We sell grounds-care attachments to owners of ATVs and garden tractors, and they keep asking for a tow-behind landscape rake.
It should level loose soil and gather stones, leaves and thatch into heaps.

1. We expect to sell 3,000 a year. Works cost should be €220 or less, packed.
2. It must hold back stones of 30 mm and larger over a swath of at least 1,000 mm, to cover the vehicle's wheel tracks, also when set at an angle.
3. It must pass a 1,350 mm gate.
4. It hitches to a tongue plate up to 10 mm thick with a 5/8 inch (15.9 mm) hole, 200 to 500 mm above the ground.
5. Working depth adjusts from a skim to 75 mm on any of those hitches. Ordinary tools are acceptable.
6. The driver drops the heap without leaving the seat, with one hand and an effort of 200 N at most.
7. For the road it locks raised, with 50 mm under the tines. Speeds are 8 km/h at work and 16 km/h raised.
8. It sets straight or at least 15 degrees to either side without tools. Owners also want to face the tines the other way; tools are acceptable for that.
9. Nothing may stay bent after a drag of 1,500 N spread over the tines, 750 N on one half alone, or 300 N on one tine.
10. The owner replaces a single tine with one spanner.
11. Parked, it fits a space 2,000 mm long and 1,600 mm high. Two people lift it: 65 kg at most.
12. It lives outdoors in mud and rain.
13. We are a general metalwork firm with cutting, forming, machining, welding and painting. Our suppliers cover castings, forgings, mouldings, heat treatment, plating and standard hardware.

# The design

**What the loads ask of the frame**

The 1,500 N drag acts at the ground and the tow pull acts at the hitch, so the frame bends between them. On a 200 mm hitch the pull passes about 0.19 m below the beam's centreline (285 N·m). The hitch also lifts with about 260 N (1,500 × 200/1,150), 0.89 m ahead of the head's pivot (232 N·m). The beam therefore sees about 520 N·m where the pivot hole weakens it most.

A 50.8 mm square tube with a 3 mm wall has a section modulus of about 4,200 mm³ there, which gives about 124 MPa. Mild steel S235 is enough for that drag; fatigue beside the hole is still to be worked out. Going to 5 mm walls throughout the frame would add about 6 kg and use up nearly all the room under 65 kg.

**Wheels behind the tines, not beside them**

Wheels at the ends of the tine bar would keep the rake short. With 127 mm tyres, though, a 1,220 mm bar grows to 1,474 mm and misses the gate. I put the wheels behind the tines on a 660 mm track, on an axle frame hinged under the beam's rear. They run over raked ground, which I accept. The tyres are stock 13 × 5.00-6 turf tyres.

**Raising it with one arm**

An electric actuator would lift easily, but it needs wiring on every customer's vehicle and takes a large bite of €220. A rope and lever cost little.

The simplest lever is fixed to the axle frame. With 65 kg on the wheels, the axle needs 640 N × 0.32 m = 205 N·m. A lever reaching the 1,600 mm height limit is about 1.29 m long and asks 159 N before any soil drag. It also leaves no place to set the depth.

I use a separate lever on the beam, a link and a crank on the axle frame. The rope acts 838 mm above the lever's pivot and the link 55 mm below it, a ratio of 15.2. The crank's tip stands about 195 mm above the hinge, so the same 205 N·m takes about 70 N.

The lever is 6.35 × 40 mm flat bar in S355. At 200 N on the rope it sees 168 N·m, or 109 MPa across its pivot hole.

The link is also the depth adjuster. Its rod has right- and left-hand M12 threads, so each turn changes the length by 3.5 mm, and a jam nut holds it. For the road, a pin in front of the lever's tail holds the lever 50 degrees forward. During work the pin waits in a parking hole.

**One drawbar for hitches from 200 to 500 mm**

A drawbar fixed for a 350 mm hitch would pitch the beam 7.5 degrees at either end of the range. A post with a row of holes would level it everywhere, but adds weight and parts. Instead the drawbar bolts to the beam through two flanges that lean 6 degrees. One way up it slopes down 16.5 degrees and the beam is level on a 170 mm hitch; turned over, it is level at 430 mm. The check below overturns that choice.

The clevis opens 50 mm. Its 23 × 17 mm slots let the 15.8 mm tow pin rock about 7 degrees each way.

**A head that swivels but does not rock**

The tine bar hangs from a saddle and a 210 mm disc, which turns under a matching disc on the beam. The discs take the rocking. A centre sleeve takes the pull, and a pin at 80 mm radius takes the turning. With 750 N on one wing, the pin carries 750 × 305/80 = 2.9 kN, only 30 MPa in shear against about 205 for S355.

The holes are 17 degrees apart. That passes the 15 asked; larger angles bring the end tine towards a tyre. A second hole in the lower disc lets the head be hung reversed.

**Tines that spring, on a bar that must not**

A stone's 300 N acts 276 mm below the middle of the tine's root. On a 26 × 6.35 mm strip that is 475 MPa, beyond any plain structural steel. The tines are 42CrMo4, hardened to about 44 HRC, where they yield above 1,100 MPa. Welding would spoil that, so each has its own M10 carriage bolt, whose square neck sits in a square hole; one spanner changes a tine. Pressed plates with a seat for each root stop the tines swivelling. Twenty-four tines at 51.5 mm pitch leave gaps of 25.5 mm.

The bar is a 68 × 44 mm angle bent from 7.94 mm plate. Half the drag twists one wing with 750 N × 283 mm = 212 N·m, a shear of about 100 MPa. Bending adds to that, so the bar is S355. A closed tube would resist twist better, but would hide the bolt heads.

**Plain pivots and shared tooling**

Ball bearings go only in the wheels. Apart from the tow pin, every other pivot is a bolt drawn tight on a sleeve, with the moving piece turning on the sleeve, greased where it matters. That keeps the price down; wear in mud is to be tested.

At 3,000 rakes, flat plates are laser-cut and bent on a brake, with no tools to pay off. Dies are kept for 72,000 tines, 12,000 pressure plates and 12,000 rim halves. Tubes are sawn, drilled in jigs and MIG-welded, with drain holes where water can enter. Sleeves are parted off tube. Plates, tubes, tines and wheels are powder coated; pins, sleeves and link parts are zinc plated.

Bearings (6004), tyres, valves, studs, fasteners, clips and rope are bought.

**Putting it together**

1. Weld and coat the beam, drawbar, axle frame, head and wheels.
2. Press in the bearings, fit the tyres, and mount the wheels and crank on the axle frame.
3. Bolt the drawbar on the right way up for the hitch, then hinge the axle frame under the beam.
4. Build the lever into its support, bolt that to the beam, and connect the link.
5. Bolt the tines to the bar, then hang the head on its sleeve and bolt.
6. Fit the pins and clips, and tie the rope.

**Check against the brief**

- **Cost:** not costed. Laser-cut plates, plain pivots and the rope lift serve it. It must be summed against the €220 before release, with packing, post and damper.
- **Stones and swath:** met with the head straight, with gaps of 25.5 mm (under 30) over 1,210 mm (1,000 asked). Missed in part when slanted: the swath is 1,158 mm, but near a 300 mm hitch one end rides 30 to 47 mm higher than the other, so at a skim stones can pass under it.
- **Gate:** met, 1,220 mm against 1,350.
- **Hitch:** missed in part. The pin fits and both drawbar positions cover the heights. With the drawbar turned over on hitches under 450 mm, however, the raised clevis pitches an estimated 8 to 14 degrees. On a 200 mm hitch, with the drawbar sloping down, it reaches almost 8. The slots give 7, and a close tongue hole gives almost nothing more, so the pin can bind. The post with a row of holes must come back, with the clevis square to the beam: raised an estimated 110 mm from a skim, that pitches only about 5.5 degrees (110/1,150), which leaves 1.5 for the steps between holes, and a slanted head lies nearly level at a skim. It must fit in the 5 to 10 kg left.
- **Depth:** missed in part. I estimate at least 86 mm with the head forward, still to be tested. Reversed, it reaches only about 55 mm on a 200 mm hitch and 30 mm on a 500 mm one, and on hitches of 290 to 320 mm the tines may not reach the ground, or may not leave it. Full travel there would overtax the rope, so I ask the buyer whether a reversed head may work shallower and be turned forward for the road.
- **Rope pull:** to be tested; estimated at 100 N from the deepest setting, and at 140 N with the longer arm.
- **Road clearance:** missed in part. With the link set to rake 25 mm deep, I estimate 61 to 65 mm with the head forward and straight. The low end of a slanted head has only 33 to 48 mm on 300 to 400 mm hitches with the drawbar turned over. A reversed head has 20 to 37 mm, and less if also slanted. With the link set for 75 mm of depth, even a straight, forward head has only about 20 to 30 mm, unless the link is lengthened for the road. The lever's 55 mm arm must grow by about two fifths (95 mm of travel becomes 133, against 125 needed), on a higher pivot and a larger support to clear the lock bracket; the rope pull rises to about 140 N. A still longer arm would swing the tyres into a slanted head's tines, so that gap and the 50 mm must both be checked, and from 75 mm deep a slanted head must be set straight for the road.
- **Speeds:** not shown. Shock loads at 8 km/h at work and 16 km/h raised must be worked out for the lock pin, link and stub axles, then tried on the road.
- **Angles:** met in size, 17 degrees each way by a hand pin and at least 15.3 after play (2.3 mm at 80 mm radius). Turning without tools isn't assured until the centre sleeve is lengthened. Reversing means taking out the centre bolt.
- **Drag loads:** to be tested. I estimate about 200 MPa in the bar and 260 where the saddle is welded to it, against the bar's 355. The saddle itself is S235, too weak if that 260 reaches it, so it must become S355 as well. All 1,500 N on one wing would bend the bar for good.
- **Tine change:** met, one spanner.
- **Parked size:** met. It is at most 1,850 mm long, with the drawbar either way up, and 1,405 mm high, against 2,000 and 1,600.
- **Mass:** estimated at 55 to 60 kg, to be weighed; the post, damper and larger support must fit under the 65.
- **Outdoor use:** coating and drains are provided; life is to be tested. The pivots are open and need grease, but the model has no nipples for it; these must be added.

Other faults remain open. Near a 300 mm hitch neither drawbar position levels the beam, so a slanted head sits 30 to 47 mm lower at one end until the post is back. The flat lever yields at little more than 100 N pulled sideways, so it needs a stiffer section or a guide for the rope. It has no buffer and must be eased back. Whoever draws the transport pin stands beside that loaded lever and the raised tines, so a damper must slow their return. The model that follows still lacks the damper, the post and the longer arm, and all three hold up its release. The mild steel sleeves limit bolt torque to 50, 90 and 200 N·m for M12, M16 and M20. On some rakes the tolerances of tube, discs and coating can use up the centre sleeve's 0.7 mm of end play, and the centre nut will need easing until the head turns; a longer sleeve must cure that.

design.py (build123d, millimetres) builds the pieces and their assembly, and ends with product, the parts list, where each made piece names the folder of its shop programs. Its other words: bodies: what moves as one, the first standing still; joins: how the copies of a body hold; joints: a tree, each at 0 in the pose drawn; after: joints that move first; holds_by: the pair that keeps a setting, or hand, or load; flexible: thin and springy; stops: copies that meet at the end of a range; loops: pins that close a linkage; rolls: how it runs on the floor; cables: drawn only; order: each copy with the way it comes from, and how far; show: about six seconds of the product at work; set: formed after fitting; comes_out: pulls right out; along: threaded on before the wire is fixed; bends: pressed aside as the other moves; digs: goes into the ground; in_place: wound, tied or threaded where it sits; yearly: how many are made in a year; spec: the ratings, loads, sizes and flows of such a product. Part 1 of 2:

FILE: design.py
"""Tow-behind landscape rake: 24 spring tines on a swivelling bar, raised on two wheels by a rope and lever."""
from math import asin, atan2, cos, degrees, hypot, radians, sin, tan

from build123d import *


# Stock
THICK_PLATE, HEAVY_PLATE, PLATE, LIGHT_PLATE, SHEET = 9.53, 7.94, 6.35, 4.76, 1.9
WALL, TUBE_R = 3, 5  # wall of all square tubes
CORNER = 5
M10_HOLE, M12_HOLE, M16_HOLE = 10.5, 13, 17
DRAIN, DRAIN_AT = 8, 14  # a hole at the low end of each tube that water can enter
PLAY, END_PLAY = 0.3, 0.7

# Bought parts: across flats and height; washers bore, outside and thickness
HEADS = {12: (18, 7.5), 16: (24, 10), 20: (30, 12.5)}
LOCKNUTS = {10: (16, 8.4, 11.4), 12: (18, 10.8, 14.4), 16: (24, 14.8, 19.6), 20: (30, 18, 24)}
WASHERS = {12: (13, 24, 2.5), 18: (19, 30, 2.5), 20: (21, 37, 3)}

# Frame: x forward from the centre pivot, z up from the top of the beam
BEAM, BEAM_REAR, BEAM_FRONT = 50.8, -425, 164
HINGE_X, HINGE_Z, CHEEK_W = -405, -94, 50
FLANGE_W, FLANGE_H, FLANGE_PITCH = 114, 58, (88, 32)
DRAWBAR_L, DRAWBAR_SLOPE = 703, 16.5
# As drawn the beam lies level on a hitch 170 high. For hitches from 320 to 500 the drawbar is bolted on upside down, and the beam lies level at 430
MITRE = 6  # flanges and clevis lean forward by this, which sets the second height
CLEVIS_GAP, CLEVIS_W, CLEVIS_L, CLEVIS_PIN_X = 50, 55, 65, 40
CLEVIS_SLOT = (23, 17)  # lets the pin rock 7 degrees each way as the drawbar pitches
TOW_PIN_D, TOW_PIN_L, TOW_HEAD_D, TOW_HEAD_H = 15.8, 72, 22, 8  # fits a tongue holed for a 5/8 inch hitch pin
TOW_CLIP_WIRE, TOW_CLIP_HOLE = 4, 4.5  # DIN 11024 clip

# Pivots: each bolt is drawn tight on a sleeve, and the moving piece turns on the sleeve
PIVOT_TUBE, PIVOT_HOLE = 28.575, 28.972  # 1 1/8 inch tube of the centre sleeve and the hinge bush, which is welded into holes 1/64 over
CENTRE_SLEEVE_BORE = 20.6
CENTRE_HOLE = 29.5  # the centre sleeve drops through beam and discs after they are welded and coated
HINGE_BORE, HINGE_BUSH_L = 22, 49.4  # greased
HINGE_SLEEVE_D, HINGE_SLEEVE_BORE, HINGE_SLEEVE_L = 21.9, 16.5, 50  # slips between the coated cheeks, which the bolt then draws onto it at 90 N m
LEVER_HOLE = 18  # the lever turns on a fifth spacer

# Rake head
DISC_D = 210
INDEX_R, INDEX_AT, INDEX_STEP = 80, 115, 17  # at this slant the tines clear the tyres at any height
SADDLE_W, SADDLE_L, SADDLE_H, SADDLE_BEND, SADDLE_NOTCH = 211, 135, 48, 10, 28  # notch round the centre nut
BAR_L, BAR_W, BAR_H, BAR_BEND = 1220, 68, 44, 10  # bend radius for the cold-forming grade S355MC
TINES, TINE_PITCH, TINE_BOLT_X = 24, 51.5, -45  # one tine to each bolt head along the bar
TINE_W, TINE_ROOT, TINE_BACK, TINE_DROP, TINE_R = 26, 22, 208, 279, 100  # from the bolt and the top face; inside radius
NECK, NECK_L, NECK_HOLE = 10.2, 4, 11  # square neck of a DIN 603 M10 carriage bolt
DOME_D, DOME_H, TINE_BOLT_L = 24, 5, 30
SEATS, CLAMP_W, CLAMP_END, RIDGE_H, RIDGE_R, RIDGE_SLOPE = 6, 46, 4, 5.2, 4.8, 60  # pressure plate

# Lever and its support
SUPPORT_REAR, SUPPORT_BOTTOM, SUPPORT_STEP = -186, -45, 63
SUPPORT_BOLTS = (-162, -27)
PIVOT_X, PIVOT_Z, TOP_W, TOP_H, TOP_BOLT = -89, 137, 132, 32, 46
WINDOW_R, WINDOW_W, WINDOW_ARC = 50, 54, 70  # an arc about the pivot, in which the link bolt's head swings
LOWER_XS, LOWER_Z, LOWER_H = (-162, -33), 39, 30
LOWER_END = -21  # the lock bracket ends short of the centre bolt, so that this takes a socket and comes out
PARK_HOLES = ((-122, 39), (-66, 36))  # beyond the sweep of the lever's tail: the transport pin waits here during work
LOCK_R, LOCK_LEAN, LOCK_EAR = 90, 50, 22  # a third hole, where the pin holds the lever 50 degrees forward, and the bracket's ear round it
SPACER_D, SPACER_BORE, SPACER_L = 17.462, 12.5, 12.3
SLEEVE_D, SLEEVE_BORE, SLEEVE_HOLE, SLEEVE_PROUD = 22.225, 12.7, 23, 1  # sleeves keep the bolts from crushing beam and centre tube
LEVER_W, LEVER_UP, LEVER_ARM = 40, 865, 55
LEVER_TAIL = 94.5
LEVER_LEAN = 4.5
ROPE_D, ROPE_HOLE, ROPE_FROM_TOP = 8, 12, 27
KNOT_L, KNOT_TURNS = 110, 9
ROPE_END = (1225, -19, 1020)  # toward the driver
PIN_D, PIN_HOLE, PIN_L, PIN_R, PIN_HANDLE, PIN_CHAMFER = 11.112, 12.5, 34, 17, 21, 1
PIN_SINK, PIN_TURN = 3.7, 155  # how far its bend enters a hole, and where the transport pin's handle points
PIN_CLIP_AT, CLIP_WIRE, CLIP_HOLE = 25, 2.5, 3  # DIN 11024 clip

# Link
ROD_D, ROD_L, ROD_FLATS, FLATS_L = 17.462, 186, 15, 15.875
ROD_START = 66  # from the rear eye: midway between the eyes, so that both threads have their whole travel
ROD_BORE, ROD_THREAD, M12_PITCH = 10.2, 85, 1.75
EYE_D, EYE_BORE, EYE_W, STUD_L, STUD_WELD = 25.4, 19.05, 12, 90, 3.5  # a ring welded to a stud
JAM_NUT_H = 6
BUSH_JOURNAL = 18.6

# Axle frame: x forward along the centre tube from the hinge
CENTRE, CENTRE_NOSE, ARM = 44.45, 24, 38.1
TRAIL, CROSS_L = 320, 560  # ends of the cross tube
ARM_START, ARM_SPLAY = 55, 41
CRANK_BOLTS, CRANK_FOOT, CRANK_BEND = (-72, -108, -144), 20, 8  # foot on the centre tube
CRANK_TIP, CRANK_TIP_R = (113, 162), 17
CRANK_BACK, CRANK_FRONT = ((-164, 37), (-43, 157)), ((-52, 37), (-22, 107), (55, 143))
STUB_D, PLUG_D, PLUG_L = 44.45, 31, 10  # a collar that shuts the cross tube and is welded all round, and its spigot
AXLE_D, AXLE_END = 19.98, 18  # g6 journal for 6004 bearings
SHOULDER_D, SHOULDER_L, TIP_CHAMFER, EDGE_BREAK = 25.4, 4, 1.5, 0.5
RING_BORE, RING_L = 20.4, 3  # keeps the axle washer off the bearing's seal and outer ring
SPLIT_PIN_D, SPLIT_PIN_HOLE = 3.7, 4  # ISO 1234 split pin

# Wheel: tyre 13 x 5.00-6 on a 6 x 3.25 rim, bearings 6004
TRACK, TYRE_D, TYRE_W = 660, 330, 127
RIM_LINE = ((50, SHEET / 2), (73.8, 24), (75.3, 42.2), (82, 42.2), (90, 47))  # middle of the sheet: radius, height
RIM_D, RIM_R, RIM_BORE = 176, 4.8, 48  # the bead seat takes a 6 inch tyre
VALVE_R, VALVE_HOLE, VALVE_TURN = 62, 11.5, 105  # rim hole for a TR412 snap-in valve
TYRE_BEAD = ((84, 32), (74.5, 31), (75.5, 41.3), (82, 41.3), (88, 45.5))  # half the section: radius, height
TYRE_OUTSIDE = (TYRE_BEAD[-1], (117, TYRE_W / 2 - 1), (138, 58), (149, 49), (157, 36), (163, 18.5), (TYRE_D / 2, 0))
TYRE_INSIDE = ((155, 0), (149, 28), (134, 50), (107, 52), TYRE_BEAD[0])
TYRE_RIB, TYRE_RIB_R = (116, 61), 2.5
BEAD_SQUEEZE, VALVE_NECK = 1, 13.5  # bead and valve seal on the rim by these oversizes
TREAD_BLOCKS, TREAD_DEPTH, TREAD_GROOVE = 40, 4, 5  # shape of the blocks
TREAD_RINGS = ((164, 11), (159, 32))
TREAD_ROWS = ((165, 0, 0, 22, 0, 20), (162, 21.5, 14, 22, 0.5, -20), (149, 47, 41, 38, 0, 0))  # radius, height, tilt, length, stagger, slant
VALVE_LINE = ((0, -5), (7.5, -5), (7.5, -SHEET / 2), (VALVE_NECK / 2, -SHEET / 2), (VALVE_NECK / 2, SHEET / 2), (7.2, 2), (4, 12), (4, 19), (4.8, 19), (4.8, 30), (0, 30))
HUB_D, HUB_BORE, HUB_L = 47.625, 38.1, 76
BEARING_BORE, BEARING_RACE, BEARING_D, BEARING_W = 20, 27, 42, 12
SEAT_D = 41.97  # P7 seat of a 6004 bearing


def polar(length, angle):
    return length * cos(radians(angle)), length * sin(radians(angle))


# Sizes that follow
CLEVIS_H = CLEVIS_GAP + 2 * LIGHT_PLATE
TOW_CLIP_AT = CLEVIS_H + TOW_CLIP_HOLE
SADDLE_Z = -BEAM - HEAVY_PLATE - THICK_PLATE
CENTRE_SLEEVE_L = END_PLAY - SADDLE_Z
BAR_Z = SADDLE_Z - SADDLE_H
TINE_Z = BAR_Z - HEAVY_PLATE
TINE_YS = [(k - (TINES - 1) / 2) * TINE_PITCH for k in range(TINES)]
CLAMP_L = (SEATS - 1) * TINE_PITCH + TINE_W + 2 * CLAMP_END
SEAT_YS = [(k - (SEATS - 1) / 2) * TINE_PITCH for k in range(SEATS)]
SUPPORT_Y = -BEAM / 2
LEVER_Y = SUPPORT_Y + (SPACER_L + PLATE) / 2  # its far face
BRACKET_Y = SUPPORT_Y + SPACER_L + PLATE
CRANK_Y = LEVER_Y - WASHERS[12][2]
BUSH_SHOULDER, BUSH_L = -LEVER_Y - (EYE_W + END_PLAY) / 2, -LEVER_Y + (EYE_W + END_PLAY) / 2
BEAM_SLEEVE_L, CRANK_SLEEVE_L = BEAM - WALL + SLEEVE_PROUD, CENTRE - WALL + SLEEVE_PROUD
TOP_BOLTS = [(PIVOT_X + side * TOP_BOLT, PIVOT_Z) for side in (-1, 1)]
LOWER_BOLTS = [(x, LOWER_Z) for x in LOWER_XS]
LOCK_HOLE = Vector(PIVOT_X, PIVOT_Z) - polar(LOCK_R, 90 - LOCK_LEAN + degrees(asin((LEVER_W + PIN_D) / 2 / LOCK_R)))
ARM_RUN = TRAIL - ARM / 2 - ARM_START - ARM / 2 / sin(radians(ARM_SPLAY))
ARM_L = ARM_RUN / cos(radians(ARM_SPLAY))
STUB_COLLAR = (TRACK - HUB_L - CROSS_L) / 2
SPLIT_PIN_AT = HUB_L + END_PLAY + RING_L + WASHERS[20][2] + SPLIT_PIN_HOLE / 2
DISH = degrees(atan2(RIM_LINE[1][1] - RIM_LINE[0][1], RIM_LINE[1][0] - RIM_LINE[0][0]))
VALVE_SEAT = Pos(VALVE_R, 0, RIM_LINE[0][1] + (VALVE_R - RIM_LINE[0][0]) * tan(radians(DISH))) * Rot(0, -DISH, 0)
KNOT = Plane((-12, -3, -(PLATE + ROPE_D) / 2), z_dir=(1, -0.3, -0.02)).location
UP = (Align.CENTER, Align.CENTER, Align.MIN)
DOWN = (Align.CENTER, Align.CENTER, Align.MAX)


# Frame

def square_tube(size, start, end):
    """A length of square tube along x."""
    with BuildPart() as tube:
        with BuildSketch(Plane.YZ.offset(start)):
            RectangleRounded(size, size, TUBE_R)
            RectangleRounded(size - 2 * WALL, size - 2 * WALL, TUBE_R - WALL, mode=Mode.SUBTRACT)
        extrude(amount=end - start)
    return tube.part


def plate(outline, thickness=PLATE):
    with BuildPart() as flat:
        extrude(outline, amount=thickness, dir=(0, 0, 1))
    return flat.part


def make_ring(bore, outside, width):
    """A length of round tube, a washer, or one ring of a bearing."""
    with BuildPart() as ring:
        Cylinder(outside / 2, width, align=UP)
        Hole(bore / 2)
    return ring.part


def make_beam():
    with BuildPart() as beam:
        add(square_tube(BEAM, BEAM_REAR, BEAM_FRONT + BEAM))
        split(bisect_by=Plane((BEAM_FRONT, 0, 0), z_dir=(-1, 0, tan(radians(MITRE)))))
        Hole(CENTRE_HOLE / 2)
        with Locations((BEAM_FRONT - DRAIN_AT, 0, -BEAM / 2)):
            Hole(DRAIN / 2, 2 * WALL)
        with Locations(Plane.XZ.offset(-BEAM / 2).reverse()), Locations(*[(x, 0) for x in SUPPORT_BOLTS]):
            CounterBoreHole(M12_HOLE / 2, SLEEVE_HOLE / 2, WALL)
    return beam.part


def make_beam_sleeve():
    return make_ring(SLEEVE_BORE, SLEEVE_D, BEAM_SLEEVE_L)


def make_centre_sleeve():
    return make_ring(CENTRE_SLEEVE_BORE, PIVOT_TUBE, CENTRE_SLEEVE_L)


def make_hinge_sleeve():
    return make_ring(HINGE_SLEEVE_BORE, HINGE_SLEEVE_D, HINGE_SLEEVE_L)


def make_hinge_cheek():
    with BuildSketch() as outline:
        Rectangle(CHEEK_W, -HINGE_Z, align=(Align.CENTER, Align.MIN))
        Circle(CHEEK_W / 2)
        Circle(M16_HOLE / 2, mode=Mode.SUBTRACT)
    return plate(outline.sketch)


def make_flange():
    with BuildSketch() as outline:
        RectangleRounded(FLANGE_W, FLANGE_H, CORNER)
        with GridLocations(*FLANGE_PITCH, 2, 2):
            Circle(M12_HOLE / 2, mode=Mode.SUBTRACT)
        Circle(M12_HOLE / 2, mode=Mode.SUBTRACT)  # vents the tube
    return plate(outline.sketch, HEAVY_PLATE)


def make_drawbar():
    """It drains at the nose, either way up."""
    upright = Vector(1, 0, tan(radians(DRAWBAR_SLOPE - MITRE)))
    with BuildPart() as drawbar:
        add(square_tube(BEAM, -BEAM, DRAWBAR_L + BEAM))
        split(bisect_by=Plane((0, 0, 0), z_dir=upright))
        split(bisect_by=Plane((DRAWBAR_L, 0, 0), z_dir=-upright))
        with Locations((DRAWBAR_L - DRAIN_AT, 0)):
            Hole(DRAIN / 2)
    return drawbar.part


def make_clevis():
    with BuildPart() as clevis:
        with BuildSketch(Plane.XZ):
            RectangleRounded(2 * CLEVIS_L + CLEVIS_H, CLEVIS_H, 2 * LIGHT_PLATE, align=(Align.MIN, Align.CENTER))
            offset(amount=-LIGHT_PLATE, mode=Mode.SUBTRACT)
        extrude(amount=CLEVIS_W / 2, both=True)
        split(bisect_by=Plane.YZ.offset(CLEVIS_L), keep=Keep.BOTTOM)
        fillet(clevis.edges().filter_by(Axis.Z).group_by(Axis.X)[-1], CORNER)
        with BuildSketch(), Locations((CLEVIS_PIN_X, 0)):
            SlotOverall(*CLEVIS_SLOT)
        extrude(amount=CLEVIS_H, both=True, mode=Mode.SUBTRACT)
    return clevis.part


def make_tow_pin():
    with BuildPart() as pin:
        Cylinder(TOW_HEAD_D / 2, TOW_HEAD_H, align=UP)
        Cylinder(TOW_PIN_D / 2, TOW_PIN_L, align=DOWN)
        rims = pin.edges().filter_by(GeomType.CIRCLE).sort_by(Axis.Z)
        chamfer([rims[0], rims[-1]], TIP_CHAMFER)
        with Locations(Plane.YZ), Locations((0, -TOW_CLIP_AT)):
            Hole(TOW_CLIP_HOLE / 2)
    return pin.part


def make_disc(angles, thickness):
    with BuildSketch() as outline:
        Circle(DISC_D / 2)
        Circle(CENTRE_HOLE / 2, mode=Mode.SUBTRACT)
        with Locations(*[polar(INDEX_R, angle) for angle in angles]):
            Circle(PIN_HOLE / 2, mode=Mode.SUBTRACT)
    return plate(outline.sketch, thickness)


def make_pivot_disc():
    """Under the beam: the head locks straight, or slanted to either side."""
    return make_disc([INDEX_AT - INDEX_STEP, INDEX_AT, INDEX_AT + INDEX_STEP], HEAVY_PLATE)


# Rake head

def make_swivel_disc():
    """On the saddle: the second hole serves when the head is unbolted and hung reversed; its free half then bears the pull."""
    return make_disc([INDEX_AT, INDEX_AT + 180], THICK_PLATE)


def saddle_outline(width):
    """The saddle's plate from above, or unfolded."""
    with BuildSketch() as outline:
        Rectangle(SADDLE_L, width, align=(Align.MAX, Align.CENTER))
        Circle(SADDLE_NOTCH, mode=Mode.SUBTRACT)
    return outline.sketch


def make_saddle():
    with BuildPart() as saddle:
        with BuildSketch(Plane.YZ):
            RectangleRounded(SADDLE_W, 2 * (SADDLE_H + SADDLE_BEND), SADDLE_BEND + HEAVY_PLATE, align=(Align.CENTER, Align.MAX))
            offset(amount=-HEAVY_PLATE, mode=Mode.SUBTRACT)
        extrude(amount=SADDLE_L, both=True)
        extrude(saddle_outline(SADDLE_W), amount=SADDLE_H, dir=(0, 0, -1), mode=Mode.INTERSECT)
        with Locations(polar(INDEX_R, INDEX_AT)):
            Hole(PIN_HOLE / 2)
    return saddle.part


def make_tine_bar():
    """One strip, with its front edge bent down."""
    with BuildPart() as bar:
        with BuildSketch(Plane.XZ):
            RectangleRounded(2 * BAR_W, 2 * BAR_H, BAR_BEND + HEAVY_PLATE, align=Align.MAX)
            offset(amount=-HEAVY_PLATE, mode=Mode.SUBTRACT)
            Rectangle(BAR_W, BAR_H, align=Align.MAX, mode=Mode.INTERSECT)
        extrude(amount=BAR_L / 2, both=True)
        with Locations(*[(TINE_BOLT_X, y) for y in TINE_YS]):
            Box(NECK_HOLE, NECK_HOLE, BAR_H, mode=Mode.SUBTRACT)
    return bar.part


def make_tine():
    with BuildPart() as tine:
        with BuildSketch(Plane.XZ), Locations((-TINE_BACK - PLATE, 0)):
            RectangleRounded(3 * TINE_DROP, 3 * TINE_DROP, TINE_R + PLATE, align=(Align.MIN, Align.MAX))
            offset(amount=-PLATE, mode=Mode.SUBTRACT)
        extrude(amount=TINE_W, both=True)
        with BuildSketch(Plane.YZ.offset(TINE_ROOT)):
            SlotOverall(2 * TINE_DROP, TINE_W, rotation=90)
        extrude(amount=-2 * TINE_BACK, mode=Mode.INTERSECT)
        Hole(M10_HOLE / 2)
    return tine.part


def seat_section(length):
    """A flat seat for each tine, with a ridge between neighbours so that none can swivel on its bolt."""
    foot = (TINE_W + PLAY) / 2 + RIDGE_R * tan(radians(RIDGE_SLOPE / 2))
    run = RIDGE_H / tan(radians(RIDGE_SLOPE))
    ridge = ((foot, 0), (foot + run, RIDGE_H), (TINE_PITCH - foot - run, RIDGE_H), (TINE_PITCH - foot, 0))
    with BuildSketch(Plane.YZ) as section:
        with BuildLine():
            FilletPolyline((-length / 2, 0), *[(seat + y, z) for seat in SEAT_YS[:-1] for y, z in ridge], (length / 2, 0), radius=RIDGE_R)
        trace(line_width=SHEET)
    return section.sketch


def make_pressure_plate():
    with BuildPart() as clamp:
        extrude(seat_section(CLAMP_L), amount=CLAMP_W / 2, both=True)
        with Locations(*[(0, y) for y in SEAT_YS]):
            Hole(M10_HOLE / 2)
    return clamp.part


# Lift

def make_lever_support():
    top, rear, front = PIVOT_Z + TOP_H / 2, PIVOT_X - TOP_W / 2, PIVOT_X + TOP_W / 2
    with BuildSketch() as outline:
        Polygon((SUPPORT_REAR, SUPPORT_BOTTOM), (0, SUPPORT_BOTTOM), (0, LOWER_Z + LOWER_H / 2), (front, top - TOP_H), (front, top),
                (rear, top), (rear, SUPPORT_STEP), (SUPPORT_REAR, SUPPORT_STEP), align=None)
        fillet(outline.vertices(), CORNER)
        SlotArc(CenterArc((PIVOT_X, PIVOT_Z), WINDOW_R, 270 - WINDOW_ARC / 2, WINDOW_ARC), WINDOW_W, mode=Mode.SUBTRACT)
        with Locations((PIVOT_X, PIVOT_Z), *TOP_BOLTS, *LOWER_BOLTS, *[(x, -BEAM / 2) for x in SUPPORT_BOLTS]):
            Circle(M12_HOLE / 2, mode=Mode.SUBTRACT)
        with Locations(LOCK_HOLE, *PARK_HOLES):
            Circle(PIN_HOLE / 2, mode=Mode.SUBTRACT)
    return plate(outline.sketch)


def make_pivot_bracket():
    with BuildSketch() as outline:
        with Locations((PIVOT_X, PIVOT_Z)):
            RectangleRounded(TOP_W, TOP_H, CORNER)
        with Locations((PIVOT_X, PIVOT_Z), *TOP_BOLTS):
            Circle(M12_HOLE / 2, mode=Mode.SUBTRACT)
    return plate(outline.sketch)


def make_lock_bracket():
    with BuildSketch() as outline:
        with Locations((SUPPORT_REAR, LOWER_Z)):
            RectangleRounded(LOWER_END - SUPPORT_REAR, LOWER_H, CORNER, align=(Align.MIN, Align.CENTER))
        SlotCenterPoint((LOCK_HOLE.X, LOWER_Z + LOWER_H / 2), LOCK_HOLE, LOCK_EAR)
        with Locations(*LOWER_BOLTS):
            Circle(M12_HOLE / 2, mode=Mode.SUBTRACT)
        with Locations(LOCK_HOLE, *PARK_HOLES):
            Circle(PIN_HOLE / 2, mode=Mode.SUBTRACT)
    return plate(outline.sketch)


def make_spacer():
    return make_ring(SPACER_BORE, SPACER_D, SPACER_L)


def make_lever():
    with BuildSketch() as outline:
        with Locations((0, -LEVER_TAIL)):
            RectangleRounded(LEVER_W, LEVER_UP + LEVER_TAIL, CORNER, align=(Align.CENTER, Align.MIN))
        for y, d in ((0, LEVER_HOLE), (-LEVER_ARM, M12_HOLE), (LEVER_UP - ROPE_FROM_TOP, ROPE_HOLE)):
            with Locations((0, y)):
                Circle(d / 2, mode=Mode.SUBTRACT)
    return plate(outline.sketch)

def make_lock_pin():
    """The shank runs down from the origin; the handle points along x."""
    with BuildPart() as pin:
        with BuildLine(Plane.XZ):
            FilletPolyline((0, -PIN_L), (0, PIN_R), (PIN_R + PIN_HANDLE, PIN_R), radius=PIN_R)
        with BuildSketch(Plane.XY.offset(-PIN_L)):
            Circle(PIN_D / 2)
        sweep()
        chamfer([face.edge() for face in pin.faces().filter_by(GeomType.PLANE)], PIN_CHAMFER)
        with Locations(Plane.YZ), Locations((0, -PIN_CLIP_AT)):
            Hole(CLIP_HOLE / 2)
    return pin.part

def make_link_rod():
    """Tapped M12 right-hand at z = 0 and left-hand at the other end; a spanner on its flats turns it."""
    with BuildPart() as rod:
        Cylinder(ROD_D / 2, ROD_L, align=UP)
        chamfer(rod.edges().filter_by(GeomType.CIRCLE), EDGE_BREAK)
        Hole(ROD_BORE / 2)
        with Locations(Plane.XY.reverse(), Plane.XY.offset(ROD_L)):
            Hole(12 / 2, ROD_THREAD)
        with Locations((0, 0, ROD_L / 2)), GridLocations(0, ROD_FLATS + ROD_D, 1, 2):
            Box(ROD_D, ROD_D, FLATS_L, mode=Mode.SUBTRACT)
    return rod.part


def make_link_eye():
    return make_ring(EYE_BORE, EYE_D, EYE_W)


def make_link_bush():
    """Bolted tight; the link's eye turns on its journal."""
    with BuildPart() as bush:
        Cylinder(SLEEVE_D / 2, BUSH_SHOULDER, align=UP)
        Cylinder(BUSH_JOURNAL / 2, BUSH_L, align=UP)
        Hole(SLEEVE_BORE / 2)
    return bush.part


# Axle frame and wheels

def make_centre_tube():
    with BuildPart() as tube:
        add(square_tube(CENTRE, ARM / 2 - TRAIL, CENTRE_NOSE))
        with Locations(Plane.XZ):
            Hole(PIVOT_HOLE / 2)
        with Locations((ARM / 2 - TRAIL + DRAIN_AT, 0, -CENTRE / 2)):
            Hole(DRAIN / 2, 2 * WALL)
        with Locations(Plane.XY.offset(-CENTRE / 2).reverse()), Locations(*[(x, 0) for x in CRANK_BOLTS]):
            CounterBoreHole(M12_HOLE / 2, SLEEVE_HOLE / 2, WALL)
    return tube.part


def make_hinge_bush():
    return make_ring(HINGE_BORE, PIVOT_TUBE, HINGE_BUSH_L)


def make_crank_sleeve():
    return make_ring(SLEEVE_BORE, SLEEVE_D, CRANK_SLEEVE_L)


def make_cross_tube():
    with BuildPart() as tube:
        add(square_tube(ARM, -CROSS_L / 2, CROSS_L / 2))
        with Locations((0, 0, -ARM / 2)):
            Hole(DRAIN / 2, 2 * WALL)
    return tube.part


def make_arm():
    """From the side of the centre tube to the front of the cross tube."""
    with BuildPart() as arm:
        add(square_tube(ARM, -ARM, ARM_L + ARM))
        split(bisect_by=Plane((0, 0, 0), z_dir=(*polar(1, 90 - ARM_SPLAY), 0)))
        split(bisect_by=Plane((ARM_L, 0, 0), z_dir=(*polar(1, 180 - ARM_SPLAY), 0)))
    return arm.part


def make_stub_axle():
    """The origin is at the shoulder, which bears on the inner ring only."""
    with BuildPart() as stub:
        with BuildSketch(Plane.XZ):
            Polygon((0, -STUB_COLLAR - PLUG_L), (PLUG_D / 2, -STUB_COLLAR - PLUG_L), (PLUG_D / 2, -STUB_COLLAR), (STUB_D / 2, -STUB_COLLAR), (STUB_D / 2, -SHOULDER_L),
                    (SHOULDER_D / 2, -SHOULDER_L), (SHOULDER_D / 2, 0), (AXLE_D / 2, 0), (AXLE_D / 2, HUB_L + AXLE_END), (0, HUB_L + AXLE_END), align=None)
        revolve(axis=Axis.Z)
        ends = stub.edges().filter_by(GeomType.CIRCLE).sort_by(Axis.Z)
        chamfer([ends[0], ends[-1]], TIP_CHAMFER)
        with Locations(Plane.YZ), Locations((0, SPLIT_PIN_AT)):
            Hole(SPLIT_PIN_HOLE / 2)
    return stub.part


def make_axle_ring():
    return make_ring(RING_BORE, SHOULDER_D, RING_L)


def crank_outline():
    """The horn, from the top of its bend upward."""
    base = CENTRE / 2 + PLATE + CRANK_BEND
    (back, _), (front, _) = CRANK_BACK[0], CRANK_FRONT[0]
    over, under = (Vector(CRANK_TIP) + polar(CRANK_TIP_R, angle) for angle in (78, -88))
    with BuildSketch() as outline:
        with BuildLine():
            ThreePointArc((back, base), CRANK_BACK[1], over)
            ThreePointArc(over, Vector(CRANK_TIP) + (CRANK_TIP_R, 0), under)
            Line(under, CRANK_FRONT[2])
            ThreePointArc(CRANK_FRONT[2], CRANK_FRONT[1], (front, base))
            Line((front, base), (back, base))
        make_face()
        with Locations(CRANK_TIP):
            Circle(M12_HOLE / 2, mode=Mode.SUBTRACT)
    return outline.sketch


def make_crank():
    (back, _), (front, _) = CRANK_BACK[0], CRANK_FRONT[0]
    with BuildPart() as crank:
        extrude(Plane.XZ.offset(-CRANK_Y) * crank_outline(), amount=PLATE, dir=(0, -1, 0))
        with BuildSketch(Plane.YZ.offset(back)), Locations((CRANK_Y - PLATE, CENTRE / 2)):
            RectangleRounded(2 * CENTRE, CENTRE, CRANK_BEND + PLATE, align=(Align.MIN, Align.MIN))
            offset(amount=-PLATE, mode=Mode.SUBTRACT)
            Rectangle(CRANK_FOOT - CRANK_Y + PLATE, CRANK_BEND + PLATE, align=(Align.MIN, Align.MIN), mode=Mode.INTERSECT)
        extrude(amount=front - back)
        with Locations(*[(x, 0) for x in CRANK_BOLTS]):
            Hole(M12_HOLE / 2)
    return crank.part


def rim_section(line=RIM_LINE):
    with BuildSketch(Plane.XZ) as section:
        with BuildLine():
            FilletPolyline((0, SHEET / 2), *line, radius=RIM_R)
        trace(line_width=SHEET)
    return section.sketch


def make_inner_rim():
    with BuildPart() as rim:
        revolve(rim_section(), axis=Axis.Z)
        Cylinder(RIM_D / 2, TYRE_W, mode=Mode.INTERSECT)
        Hole(RIM_BORE / 2)
    return rim.part


def make_outer_rim():
    with BuildPart() as rim:
        add(make_inner_rim())
        with Locations(VALVE_SEAT):
            Cylinder(VALVE_HOLE / 2, 3 * SHEET, mode=Mode.SUBTRACT)
    return rim.part


def make_hub():
    with BuildPart() as hub:
        Cylinder(HUB_D / 2, HUB_L)
        with Locations(Plane.XY.offset(HUB_L / 2), Plane.XY.reverse().offset(HUB_L / 2)):
            CounterBoreHole(HUB_BORE / 2, SEAT_D / 2, BEARING_W)
        ends = hub.edges().filter_by(GeomType.CIRCLE).group_by(Axis.Z)
        chamfer(ends[0] + ends[-1], EDGE_BREAK)
    return hub.part


# Bought parts

def make_tyre():
    """Turf tread: five staggered rows of blocks."""
    with BuildPart() as tyre:
        with BuildSketch(Plane.XZ):
            with BuildLine():
                Polyline(*TYRE_BEAD)
                Line(TYRE_OUTSIDE[-1], TYRE_INSIDE[0])
                for side in (TYRE_OUTSIDE, TYRE_INSIDE):
                    for k in range(0, len(side) - 1, 2):
                        ThreePointArc(*side[k:k + 3])
            make_face()
            with Locations(TYRE_RIB):
                Circle(TYRE_RIB_R)
            with Locations((-BEAD_SQUEEZE, 0)):
                Polygon((0, 0), *RIM_LINE, (0, RIM_LINE[-1][1]), align=None, mode=Mode.SUBTRACT)
                add(Plane.XZ.to_local_coords(rim_section()), mode=Mode.SUBTRACT)
            with Locations(*TREAD_RINGS):
                Rectangle(2 * TREAD_DEPTH, TREAD_GROOVE, mode=Mode.SUBTRACT)
            mirror(about=Plane.XZ)
        revolve(axis=Axis.Z)
        for radius, z, tilt, length, stagger, slant in TREAD_ROWS:
            with Locations(*[Rot(flip, 0, (k + stagger) * 360 / TREAD_BLOCKS) * Pos(radius, 0, z) * Rot(0, -tilt, 0) * Rot(slant, 0, 0)
                             for flip in ((0, 180) if z else (0,)) for k in range(TREAD_BLOCKS)]):
                Box(2 * TREAD_DEPTH - 1, TREAD_GROOVE, length, mode=Mode.SUBTRACT)
    return tyre.part


def make_valve():
    with BuildPart() as valve:
        with BuildSketch(Plane.XZ):
            Polygon(*VALVE_LINE, align=None)
        revolve(axis=Axis.Z)
    return valve.part


def hexagon(flats, height):
    with BuildPart() as body:
        with BuildSketch():
            RegularPolygon(flats / 2, 6, major_radius=False)
        extrude(amount=height)
        with BuildSketch(Plane.XZ):
            Polygon((0, 0), (flats / 2, 0), (0.6 * flats, 0.08 * flats), (0.6 * flats, height - 0.08 * flats), (flats / 2, height), (0, height), align=None)
        revolve(axis=Axis.Z, mode=Mode.INTERSECT)
    return body.part


def make_bolt(d, length):
    with BuildPart() as bolt:
        add(hexagon(*HEADS[d]))
        Cylinder(d / 2, length, align=DOWN)
        chamfer(bolt.edges().sort_by(Axis.Z)[0], 0.6)
    return bolt.part


def make_locknut(d):
    flats, body, height = LOCKNUTS[d]
    with BuildPart() as nut:
        add(hexagon(flats, body))
        with Locations((0, 0, body)):
            Cone(0.47 * flats, 0.4 * flats, height - body, align=UP)
        Hole(d / 2)
    return nut.part


def make_jam_nut():
    with BuildPart() as nut:
        add(hexagon(HEADS[12][0], JAM_NUT_H))
        Hole(12 / 2)
    return nut.part


def make_carriage_bolt():
    with BuildPart() as bolt:
        with BuildSketch(Plane.XZ):
            with BuildLine():
                Polyline((0, DOME_H), (0, -TINE_BOLT_L), (10 / 2, -TINE_BOLT_L), (10 / 2, 0), (DOME_D / 2, 0), (DOME_D / 2, 1))
                TangentArc((0, DOME_H), (DOME_D / 2, 1), tangent=(1, 0))
            make_face()
        revolve(axis=Axis.Z)
        Box(NECK, NECK, NECK_L, align=DOWN)
    return bolt.part


def make_stud():
    with BuildPart() as stud:
        Cylinder(12 / 2, STUD_L, align=UP)
    return stud.part


def make_clip(pin, wire):
    """An R-clip: the straight leg passes through the pin along x, the humped leg grips it."""
    s = (pin + wire) / 2
    with BuildPart() as clip:
        with BuildLine():
            FilletPolyline((2.6 * s, 0), (-5 * s, 0), (-5 * s, 2 * s), (-3.2 * s, 2 * s), (-1.8 * s, 1.2 * wire), (0, 1.13 * s), (1.5 * s, 1.2 * wire),
                           (2.4 * s, s), radius=0.8 * s)
        with BuildSketch(Plane.YZ.offset(2.6 * s)):
            Circle(wire / 2)
        sweep()
    return clip.part


def make_split_pin():
    """Along x through the axle, with its legs bent round it."""
    leg = SPLIT_PIN_D / 2
    with BuildPart() as pin:
        with BuildSketch():
            Circle(AXLE_D / 2 + leg)
            Circle(AXLE_D / 2, mode=Mode.SUBTRACT)
            Rectangle(AXLE_D, 2 * AXLE_D, align=(Align.MIN, Align.CENTER), mode=Mode.INTERSECT)
            with Locations((-AXLE_D / 2 - 2 * leg, 0)):
                Circle(2 * leg)
                Circle(leg, mode=Mode.SUBTRACT)
        extrude(amount=leg, both=True)
        Cylinder(leg - 0.05, AXLE_D + leg, rotation=(0, 90, 0))
    return pin.part


def make_rope_knot():
    """The rope's end: a loop through the lever's hole and round its rear edge, and a tail wound back on the rope."""
    front, rear, side = (ROPE_D - ROPE_HOLE) / 2, -(LEVER_W + ROPE_D) / 2, (PLATE + ROPE_D) / 2
    with BuildPart() as knot:
        with BuildLine():
            FilletPolyline((front, 0, side), (front, 0, -side), (rear, 0, -side), (rear, 0, side), radius=ROPE_D / 2 + 0.1, close=True)
        with BuildSketch(), Locations((front, 0)):
            Circle(ROPE_D / 2)
        sweep()
        with Locations(KNOT):
            Cylinder(ROPE_D / 2 - 0.2, KNOT_L, align=UP)
            with Locations(*[(0, 0, KNOT_L - (ROPE_D - 1) * k - ROPE_D / 2) for k in range(KNOT_TURNS)]):
                Torus(ROPE_D - 1, ROPE_D / 2)
    return knot.part



def near(x, y, z):
    """A place whose z points to -y."""
    return Pos(x, y, z) * Rot(90, 0, 0)


def far(x, y, z):
    return Pos(x, y, z) * Rot(-90, 0, 0)


def under(x, y, z):
    return Pos(x, y, z) * Rot(180, 0, 0)


def point(place, *at):
    return [round(v, 3) for v in (place * Pos(*at or (0, 0, 0))).position]


def way(place, *along):
    return [round(v, 6) for v in (place * Pos(*along)).position - place.position]


tine_tip = (TINE_BOLT_X - TINE_BACK, TINE_Z - TINE_DROP)
joint = Pos(BEAM_FRONT, 0, -BEAM / 2) * Rot(0, MITRE, 0)
drawbar = joint * Pos(2 * HEAVY_PLATE, 0, 0) * Rot(0, DRAWBAR_SLOPE - MITRE, 0)
clevis = drawbar * Pos(DRAWBAR_L, 0, 0) * Rot(0, MITRE - DRAWBAR_SLOPE, 0)
pin_tip = point(clevis, CLEVIS_PIN_X + TOW_PIN_D / 2 - TIP_CHAMFER, 0, CLEVIS_H / 2 - TOW_PIN_L)
frame = Rot(0, degrees(atan2(pin_tip[2] - tine_tip[1], pin_tip[0] - tine_tip[0])), 0) * Pos(-tine_tip[0], 0, -tine_tip[1])
hinge = point(frame, HINGE_X, 0, HINGE_Z)
axle = Pos(hinge) * Rot(0, -degrees(asin((hinge[2] - TYRE_D / 2) / TRAIL)), 0)
wheels = [axle * near(-TRAIL, -TRACK / 2, 0), axle * far(-TRAIL, TRACK / 2, 0)]
valves = [wheel * Rot(0, 0, VALVE_TURN) for wheel in wheels]
lever = frame * Pos(PIVOT_X, 0, PIVOT_Z) * Rot(0, LEVER_LEAN, 0)
front_eye, rear_eye = point(lever, 0, 0, -LEVER_ARM), point(axle, CRANK_TIP[0], 0, CRANK_TIP[1])
run, rise = front_eye[0] - rear_eye[0], front_eye[2] - rear_eye[2]
link_l = hypot(run, rise)
link = Pos(rear_eye) * Rot(0, degrees(atan2(run, rise)), 0)
tow_pin = frame * clevis * Pos(CLEVIS_PIN_X, 0, CLEVIS_H / 2) * Rot(0, 0, -90)
lock_pins = [frame * near(PARK_HOLES[0][0], SUPPORT_Y - PLATE + PIN_SINK, PARK_HOLES[0][1]) * Rot(0, 0, PIN_TURN),
             frame * Pos(*polar(INDEX_R, INDEX_AT), -BEAM - PIN_SINK)]
clips = [pin * Pos(0, 0, -PIN_CLIP_AT) * turn for pin, turn in zip(lock_pins, (Rot(180, 0, 0), Rot(0, 0, 180)))]
tow_clip = tow_pin * Pos(0, 0, -TOW_CLIP_AT)
knot = lever * near(0, LEVER_Y - PLATE / 2, LEVER_UP - ROPE_FROM_TOP)

if __name__ == "__main__":
    flange, cheek, arm, stub, spacer = make_flange(), make_hinge_cheek(), make_arm(), make_stub_axle(), make_spacer()
    beam_sleeve, crank_sleeve, bush, eye, stud = make_beam_sleeve(), make_crank_sleeve(), make_link_bush(), make_link_eye(), make_stud()
    tine, clamp, tine_bolt, lock_pin, clip = make_tine(), make_pressure_plate(), make_carriage_bolt(), make_lock_pin(), make_clip(PIN_D, CLIP_WIRE)
    hub, inner_rim, outer_rim, tyre, valve, split_pin = make_hub(), make_inner_rim(), make_outer_rim(), make_tyre(), make_valve(), make_split_pin()
    inner_ring, outer_ring = make_ring(BEARING_BORE, BEARING_RACE, BEARING_W), make_ring(BEARING_RACE + 0.5, BEARING_D, BEARING_W)
    axle_ring = make_axle_ring()
    nut = {d: make_locknut(d) for d in LOCKNUTS}
    washer = {d: make_ring(*sizes) for d, sizes in WASHERS.items()}
    bolt = {length: make_bolt(12, length) for length in (35, 45, 50, 70, 80)}

    flange_bolts = [(side * FLANGE_PITCH[0] / 2, row * FLANGE_PITCH[1] / 2) for side in (-1, 1) for row in (-1, 1)]
    link_ends = [(lever * Pos(0, 0, -LEVER_ARM), LEVER_Y), (axle * Pos(CRANK_TIP[0], 0, CRANK_TIP[1]), CRANK_Y)]
    bearings = [wheel * Pos(0, 0, z) for wheel in wheels for z in (-HUB_L / 2, HUB_L / 2 - BEARING_W)]
    centre_nut_z = -CENTRE_SLEEVE_L - WASHERS[20][2]

    assembly = Compound(children=[
        frame * Pos(0, 0, -BEAM / 2) * make_beam(),  # Beam-1
        *[frame * near(HINGE_X, y, HINGE_Z) * cheek for y in (-BEAM / 2, BEAM / 2 + PLATE)],  # Hinge cheek
        *[frame * joint * Plane.YZ.offset(x).location * flange for x in (0, HEAVY_PLATE)],  # Flange
        frame * Pos(0, 0, -BEAM - HEAVY_PLATE) * make_pivot_disc(),  # Pivot disc-1
        frame * drawbar * make_drawbar(),  # Drawbar-1
        frame * clevis * make_clevis(),  # Clevis-1
        tow_pin * make_tow_pin(),  # Tow pin-1
        tow_clip * make_clip(TOW_PIN_D, TOW_CLIP_WIRE),  # Hairpin clip-1
        *[frame * joint * Pos(2 * HEAVY_PLATE, y, z) * Rot(0, 90, 0) * bolt[35] for y, z in flange_bolts],  # Short bolt
        *[frame * joint * Pos(0, y, z) * Rot(0, -90, 0) * nut[12] for y, z in flange_bolts],  # Locknut

        frame * Pos(0, 0, SADDLE_Z) * make_swivel_disc(),  # Swivel disc-1
        frame * Pos(0, 0, SADDLE_Z) * make_saddle(),  # Saddle-1
        frame * Pos(0, 0, BAR_Z) * make_tine_bar(),  # Tine bar-1
        *[frame * Pos(TINE_BOLT_X, y, TINE_Z) * tine for y in TINE_YS],  # Tine
        *[frame * Pos(TINE_BOLT_X, y - SEAT_YS[0], TINE_Z - PLATE - SHEET / 2) * clamp for y in TINE_YS[::SEATS]],  # Pressure plate
        *[frame * Pos(TINE_BOLT_X, y, BAR_Z) * tine_bolt for y in TINE_YS],  # Tine bolt
        *[frame * under(TINE_BOLT_X, y, TINE_Z - PLATE - SHEET) * nut[10] for y in TINE_YS],  # Tine nut
        frame * under(0, 0, 0) * make_centre_sleeve(),  # Centre sleeve-1
        frame * Pos(0, 0, WASHERS[20][2]) * make_bolt(20, 110),  # Centre bolt-1
        *[frame * Pos(0, 0, z) * washer[20] for z in (0, centre_nut_z)],  # Centre washer
        frame * under(0, 0, centre_nut_z) * nut[20],  # Centre nut-1

        frame * near(0, SUPPORT_Y, 0) * make_lever_support(),  # Lever support-1
        frame * near(0, BRACKET_Y, 0) * make_pivot_bracket(),  # Pivot bracket-1
        frame * near(0, BRACKET_Y, 0) * make_lock_bracket(),  # Lock bracket-1
        *[frame * far(x, SUPPORT_Y, z) * spacer for x, z in (*TOP_BOLTS, *LOWER_BOLTS, (PIVOT_X, PIVOT_Z))],  # Spacer
        *[frame * near(x, SUPPORT_Y - PLATE, z) * bolt[45] for x, z in TOP_BOLTS + LOWER_BOLTS],  # Bracket bolt
        *[frame * far(x, BRACKET_Y, z) * nut[12] for x, z in TOP_BOLTS + LOWER_BOLTS],  # Locknut
        *[frame * near(x, SUPPORT_Y - PLATE, -BEAM / 2) * bolt[80] for x in SUPPORT_BOLTS],  # Support bolt
        *[frame * far(x, WALL - BEAM / 2, -BEAM / 2) * beam_sleeve for x in SUPPORT_BOLTS],  # Beam sleeve

        *[frame * far(x, BEAM / 2 + SLEEVE_PROUD, -BEAM / 2) * nut[12] for x in SUPPORT_BOLTS],  # Locknut
        lever * near(0, LEVER_Y, 0) * make_lever(),  # Lever-1
        frame * near(PIVOT_X, SUPPORT_Y - PLATE, PIVOT_Z) * bolt[45],  # Lever bolt-1

        *[frame * far(PIVOT_X, y, PIVOT_Z) * washer[18] for y in (SUPPORT_Y, SUPPORT_Y + SPACER_L - WASHERS[18][2])],  # Pivot washer
        frame * far(PIVOT_X, BRACKET_Y, PIVOT_Z) * nut[12],  # Lever nut-1
        knot * make_rope_knot(),  # Rope knot-1
        *[place * lock_pin for place in lock_pins],  # Lock pin
        *[place * clip for place in clips],  # R-clip

        link * Pos(0, 0, ROD_START) * make_link_rod(),  # Link rod-1
        *[link * near(0, EYE_W / 2, z) * eye for z in (link_l, 0)],  # Link eye
        link * under(0, 0, link_l - EYE_D / 2) * stud,  # Front stud-1
        link * Pos(0, 0, EYE_D / 2) * stud,  # Rear stud-1
        link * under(0, 0, ROD_START) * make_jam_nut(),  # Jam nut-1
        *[end * far(0, LEVER_Y, 0) * bush for end, _ in link_ends],  # Link bush
        *[end * near(0, y - PLATE, 0) * bolt[50] for end, y in link_ends],  # Link bolt
        *[end * far(0, LEVER_Y + BUSH_L, 0) * washer[12] for end, _ in link_ends],  # Link washer
        link_ends[1][0] * far(0, CRANK_Y, 0) * washer[12],  # Link washer-3
        *[end * far(0, LEVER_Y + BUSH_L + WASHERS[12][2], 0) * nut[12] for end, _ in link_ends],  # Locknut

        axle * make_centre_tube(),  # Centre tube-1
        axle * far(0, -HINGE_BUSH_L / 2, 0) * make_hinge_bush(),  # Hinge bush-1
        axle * Pos(-TRAIL, 0, 0) * Rot(0, 0, 90) * make_cross_tube(),  # Cross tube-1
        *[axle * Rot(flip, 0, 0) * Pos(ARM / 2 + ARM_RUN - TRAIL, -CENTRE / 2, 0) * Rot(0, 0, 180 + ARM_SPLAY) * arm for flip in (0, 180)],  # Arm
        *[wheel * Pos(0, 0, -HUB_L / 2) * stub for wheel in wheels],  # Stub axle
        axle * make_crank(),  # Crank-1
        *[axle * Pos(x, 0, CENTRE / 2 + PLATE) * bolt[70] for x in CRANK_BOLTS],  # Crank bolt
        *[axle * under(x, 0, CENTRE / 2 - WALL) * crank_sleeve for x in CRANK_BOLTS],  # Crank sleeve
        *[axle * under(x, 0, -CENTRE / 2 - SLEEVE_PROUD) * nut[12] for x in CRANK_BOLTS],  # Locknut
        frame * near(HINGE_X, -BEAM / 2 - PLATE, HINGE_Z) * make_bolt(16, 90),  # Hinge bolt-1
        frame * far(HINGE_X, -HINGE_SLEEVE_L / 2, HINGE_Z) * make_hinge_sleeve(),  # Hinge sleeve-1
        frame * far(HINGE_X, BEAM / 2 + PLATE, HINGE_Z) * nut[16],  # Pivot nut-1

        *[wheel * hub for wheel in wheels],  # Hub
        *[wheel * Rot(180, 0, 0) * inner_rim for wheel in wheels],  # Inner rim
        *[place * outer_rim for place in valves],  # Outer rim
        *[place * VALVE_SEAT * valve for place in valves],  # Valve
        *[wheel * tyre for wheel in wheels],  # Tyre
        *[place * outer_ring for place in bearings],  # Bearing outer ring
        *[place * inner_ring for place in bearings],  # Bearing inner ring
        *[wheel * Pos(0, 0, (HUB_L + END_PLAY) / 2) * axle_ring for wheel in wheels],  # Axle ring
        *[wheel * Pos(0, 0, (HUB_L + END_PLAY) / 2 + RING_L) * washer[20] for wheel in wheels],  # Axle washer
        *[wheel * Pos(0, 0, SPLIT_PIN_AT - HUB_L / 2) * split_pin for wheel in wheels],  # Split pin
    ])


def copies(name, first, last):
    return [f"{name}-{k}" for k in range(first, last + 1)]


def made(name, material="mild steel S235", finish="black paint"):
    return {name: {"folder": name.lower().replace(" ", "_"), "material": material, "finish": finish}}


def thread(d, pitch, start, end):
    return {"male": True, "d": d, "pitch": pitch, "from": [0, 0, start], "to": [0, 0, end]}


def put(names, place, along, travel):
    return {"put": [names] if isinstance(names, str) else names, "from": way(place, *along), "travel": travel}


def wheel_steps(n):
    wheel, (a, b) = wheels[n - 1], (2 * n - 1, 2 * n)
    return {"group": f"wheel {n}", "steps": [
        {"put": [f"Hub-{n}"]},
        put(f"Inner rim-{n}", wheel, BELOW, 60), put(f"Outer rim-{n}", wheel, ABOVE, 60),
        put([f"Bearing outer ring-{a}", f"Bearing inner ring-{a}"], wheel, BELOW, 30),
        put([f"Bearing outer ring-{b}", f"Bearing inner ring-{b}"], wheel, ABOVE, 30),
        put(f"Valve-{n}", valves[n - 1] * VALVE_SEAT, BELOW, 35),
        put(f"Tyre-{n}", wheel, BELOW, 130)]}


AHEAD, BEHIND, FAR, NEAR, ABOVE, BELOW = (1, 0, 0), (-1, 0, 0), (0, 1, 0), (0, -1, 0), (0, 0, 1), (0, 0, -1)
S355, ZINC = "structural steel S355", "zinc steel"
PIN_OUT, TOW_PIN_OUT, CLIP_OUT = 45, 80, 40
PINS = (("transport", "frame", lock_pins[0], clips[0], PIN_OUT), ("angle", "head", lock_pins[1], clips[1], PIN_OUT), ("tow", "frame", tow_pin, tow_clip, TOW_PIN_OUT))
JAM_NUT_TURN = 360 * (ROD_START - JAM_NUT_H - EYE_D / 2 - STUD_WELD) / M12_PITCH
TIP_BACK = 88.5  # laid back until the lever meets the floor
SWING_STOP = 29.6  # unpinned, the head turns until an end tine meets a tyre
LEVER_STOP = 90 - degrees(asin((LEVER_W + SPACER_D) / 2 / TOP_BOLT))
# On a hitch 200 high: the tines at work with the lever on its rear stop, and raised with the wheels swung down
LOWERED, RAISED = {"lift": -LEVER_STOP - LEVER_LEAN, "tip": 5.5}, {"lift": LOCK_LEAN - LEVER_LEAN, "tip": -15.3}

product = {
    "name": "Tow-behind landscape rake",
    "yearly": 3000,
    "pieces": {
        **made("Beam"), **made("Hinge cheek"), **made("Flange", S355), **made("Pivot disc"), **made("Drawbar"), **made("Clevis"),
        **made("Swivel disc", S355), **made("Saddle"), **made("Tine bar", S355),
        **made("Tine", "alloy steel 42CrMo4"),
        **made("Pressure plate", "steel DC01"),
        **made("Lever support", S355), **made("Pivot bracket"), **made("Lock bracket"), **made("Lever", S355), **made("Crank"),
        **made("Centre tube"), **made("Hinge bush"), **made("Cross tube"), **made("Arm"), **made("Stub axle"),
        **made("Hub", finish="white paint"), **made("Inner rim", "steel DC01", "white paint"), **made("Outer rim", "steel DC01", "white paint"),
        **made("Tow pin", "steel C45", ZINC), **made("Lock pin", S355, ZINC), **made("Spacer", finish=ZINC),
        **made("Beam sleeve", finish=ZINC), **made("Crank sleeve", finish=ZINC),
        **made("Centre sleeve", finish=ZINC), **made("Hinge sleeve", finish=ZINC), **made("Axle ring", finish=ZINC),
        **made("Link bush", finish=ZINC), **made("Link rod", finish=ZINC), **made("Link eye", finish=ZINC),
        # The studs are bought bare, and plated with their eyes after welding
        "Rear stud": {"bought": "stud DIN 976 M12x90, right-hand", "material": "steel", "finish": ZINC, "threads": [thread(12, M12_PITCH, 0, STUD_L)]},
        "Front stud": {"bought": "stud DIN 976 M12x90, left-hand", "material": "steel", "finish": ZINC, "threads": [{**thread(12, M12_PITCH, 0, STUD_L), "left": True}]},
        "Tine bolt": {"bought": "carriage bolt DIN 603 M10x30", "material": "steel", "finish": ZINC, "threads": [thread(10, 1.5, -NECK_L - 2, -TINE_BOLT_L)]},
        "Tine nut": {"bought": "ISO7040 M10"}, "Locknut": {"bought": "ISO7040 M12"}, "Jam nut": {"bought": "ISO4035 M12"},
        "Lever nut": {"bought": "ISO7040 M12"}, "Pivot nut": {"bought": "ISO7040 M16"}, "Centre nut": {"bought": "ISO7040 M20"},
        "Short bolt": {"bought": "ISO4017 M12x35"}, "Bracket bolt": {"bought": "ISO4017 M12x45"}, "Link bolt": {"bought": "ISO4017 M12x50"},
        "Crank bolt": {"bought": "ISO4017 M12x70"}, "Support bolt": {"bought": "ISO4017 M12x80"},
        "Lever bolt": {"bought": "ISO4017 M12x45"}, "Hinge bolt": {"bought": "ISO4017 M16x90"}, "Centre bolt": {"bought": "ISO4017 M20x110"},
        "Link washer": {"bought": "ISO7089 M12"}, "Pivot washer": {"bought": "small washer DIN 433 M18", "material": "steel", "finish": ZINC},
        "Axle washer": {"bought": "ISO7089 M20"}, "Centre washer": {"bought": "ISO7089 M20"},
        "Bearing outer ring": {"bought": "BEARING 6004"}, "Bearing inner ring": {"bought": "BEARING 6004"},  # sealed, 2RS
        "R-clip": {"bought": "R-clip DIN 11024 2.5 mm", "material": "spring steel", "finish": ZINC, "flexible": True},
        "Hairpin clip": {"bought": "R-clip DIN 11024 4 mm", "material": "spring steel", "finish": ZINC, "flexible": True},
        "Split pin": {"bought": "split pin ISO 1234 4x40", "material": "steel", "finish": ZINC, "set": True},
        "Tyre": {"bought": "tubeless turf tyre 13 x 5.00-6", "material": "rubber NR", "finish": "black rubber"},
        "Valve": {"bought": "snap-in tyre valve TR412 with cap", "material": "rubber EPDM", "finish": "black rubber"},
        "Rope knot": {"bought": "nylon rope 8 mm x 3 m", "material": "nylon cord", "finish": "white plastic", "grams": 120},
    },
    "bodies": {
        "wheel centres": copies("Bearing inner ring", 1, 4),
        "axle frame": ["Centre tube-1", "Hinge bush-1", "Cross tube-1", "Crank-1", "Link bush-2", "Link bolt-2", *copies("Link washer", 2, 3),
                       *copies("Arm", 1, 2), *copies("Stub axle", 1, 2), *copies("Crank bolt", 1, 3), *copies("Crank sleeve", 1, 3), *copies("Locknut", 12, 15),
                       *copies("Axle ring", 1, 2), *copies("Axle washer", 1, 2), *copies("Split pin", 1, 2)],
        "frame": ["Beam-1", "Pivot disc-1", "Drawbar-1", "Clevis-1", "Centre sleeve-1", "Centre bolt-1", "Centre nut-1", "Lever support-1", "Pivot bracket-1",
                  "Lock bracket-1", "Lever bolt-1", "Lever nut-1", "Hinge sleeve-1", "Hinge bolt-1", "Pivot nut-1",
                  *copies("Locknut", 1, 10), *copies("Short bolt", 1, 4), *copies("Bracket bolt", 1, 4), *copies("Spacer", 1, 5),
                  *[f"{name}-{n}" for name in ("Hinge cheek", "Flange", "Centre washer", "Support bolt", "Beam sleeve", "Pivot washer") for n in (1, 2)]],
        "head": ["Swivel disc-1", "Saddle-1", "Tine bar-1", *copies("Tine", 1, TINES), *copies("Pressure plate", 1, TINES // SEATS),
                 *copies("Tine bolt", 1, TINES), *copies("Tine nut", 1, TINES)],
        "lever": ["Lever-1", "Rope knot-1", "Link bush-1", "Link bolt-1", "Link washer-1", "Locknut-11"],
        "front eye": ["Link eye-1", "Front stud-1"], "link rod": ["Link rod-1"], "rear eye": ["Link eye-2", "Rear stud-1"], "jam nut": ["Jam nut-1"],
        **{f"wheel {n}": [f"{name}-{n}" for name in ("Hub", "Inner rim", "Outer rim", "Valve", "Tyre")] + copies("Bearing outer ring", 2 * n - 1, 2 * n) for n in (1, 2)},
        "transport pin": ["Lock pin-1"], "transport clip": ["R-clip-1"],
        "angle pin": ["Lock pin-2"], "angle clip": ["R-clip-2"],
        "tow pin": ["Tow pin-1"], "tow clip": ["Hairpin clip-1"],
    },
    "joins": [  # the welds are MIG, and the seam between the rim halves holds the air; their beads are left off
        *[["Beam-1", other, "weld"] for other in ("Hinge cheek-1", "Hinge cheek-2", "Flange-1", "Pivot disc-1")],
        ["Drawbar-1", "Flange-2", "weld"], ["Drawbar-1", "Clevis-1", "weld"],
        ["Saddle-1", "Swivel disc-1", "weld"], ["Saddle-1", "Tine bar-1", "weld"],
        ["Link eye-1", "Front stud-1", "weld"], ["Link eye-2", "Rear stud-1", "weld"],
        ["Centre tube-1", "Hinge bush-1", "weld"], ["Centre tube-1", "Cross tube-1", "weld"],
        *[[f"{a}-{n}", b, "weld"] for n in (1, 2) for a, b in (("Arm", "Centre tube-1"), ("Arm", "Cross tube-1"), ("Stub axle", "Cross tube-1"))],
        # The air pressure forces the tyre's beads onto their seats
        *[[f"{a}-{n}", f"{b}-{n}", how] for n in (1, 2) for a, b, how in (
            ("Inner rim", "Hub", "weld"), ("Outer rim", "Hub", "weld"), ("Inner rim", "Outer rim", "weld"), ("Valve", "Outer rim", "snap"), ("Tyre", "Outer rim", "press"), ("Tyre", "Inner rim", "press"))],
        *[[f"Bearing outer ring-{k}", f"Hub-{(k + 1) // 2}", "press"] for k in range(1, 5)],
    ],
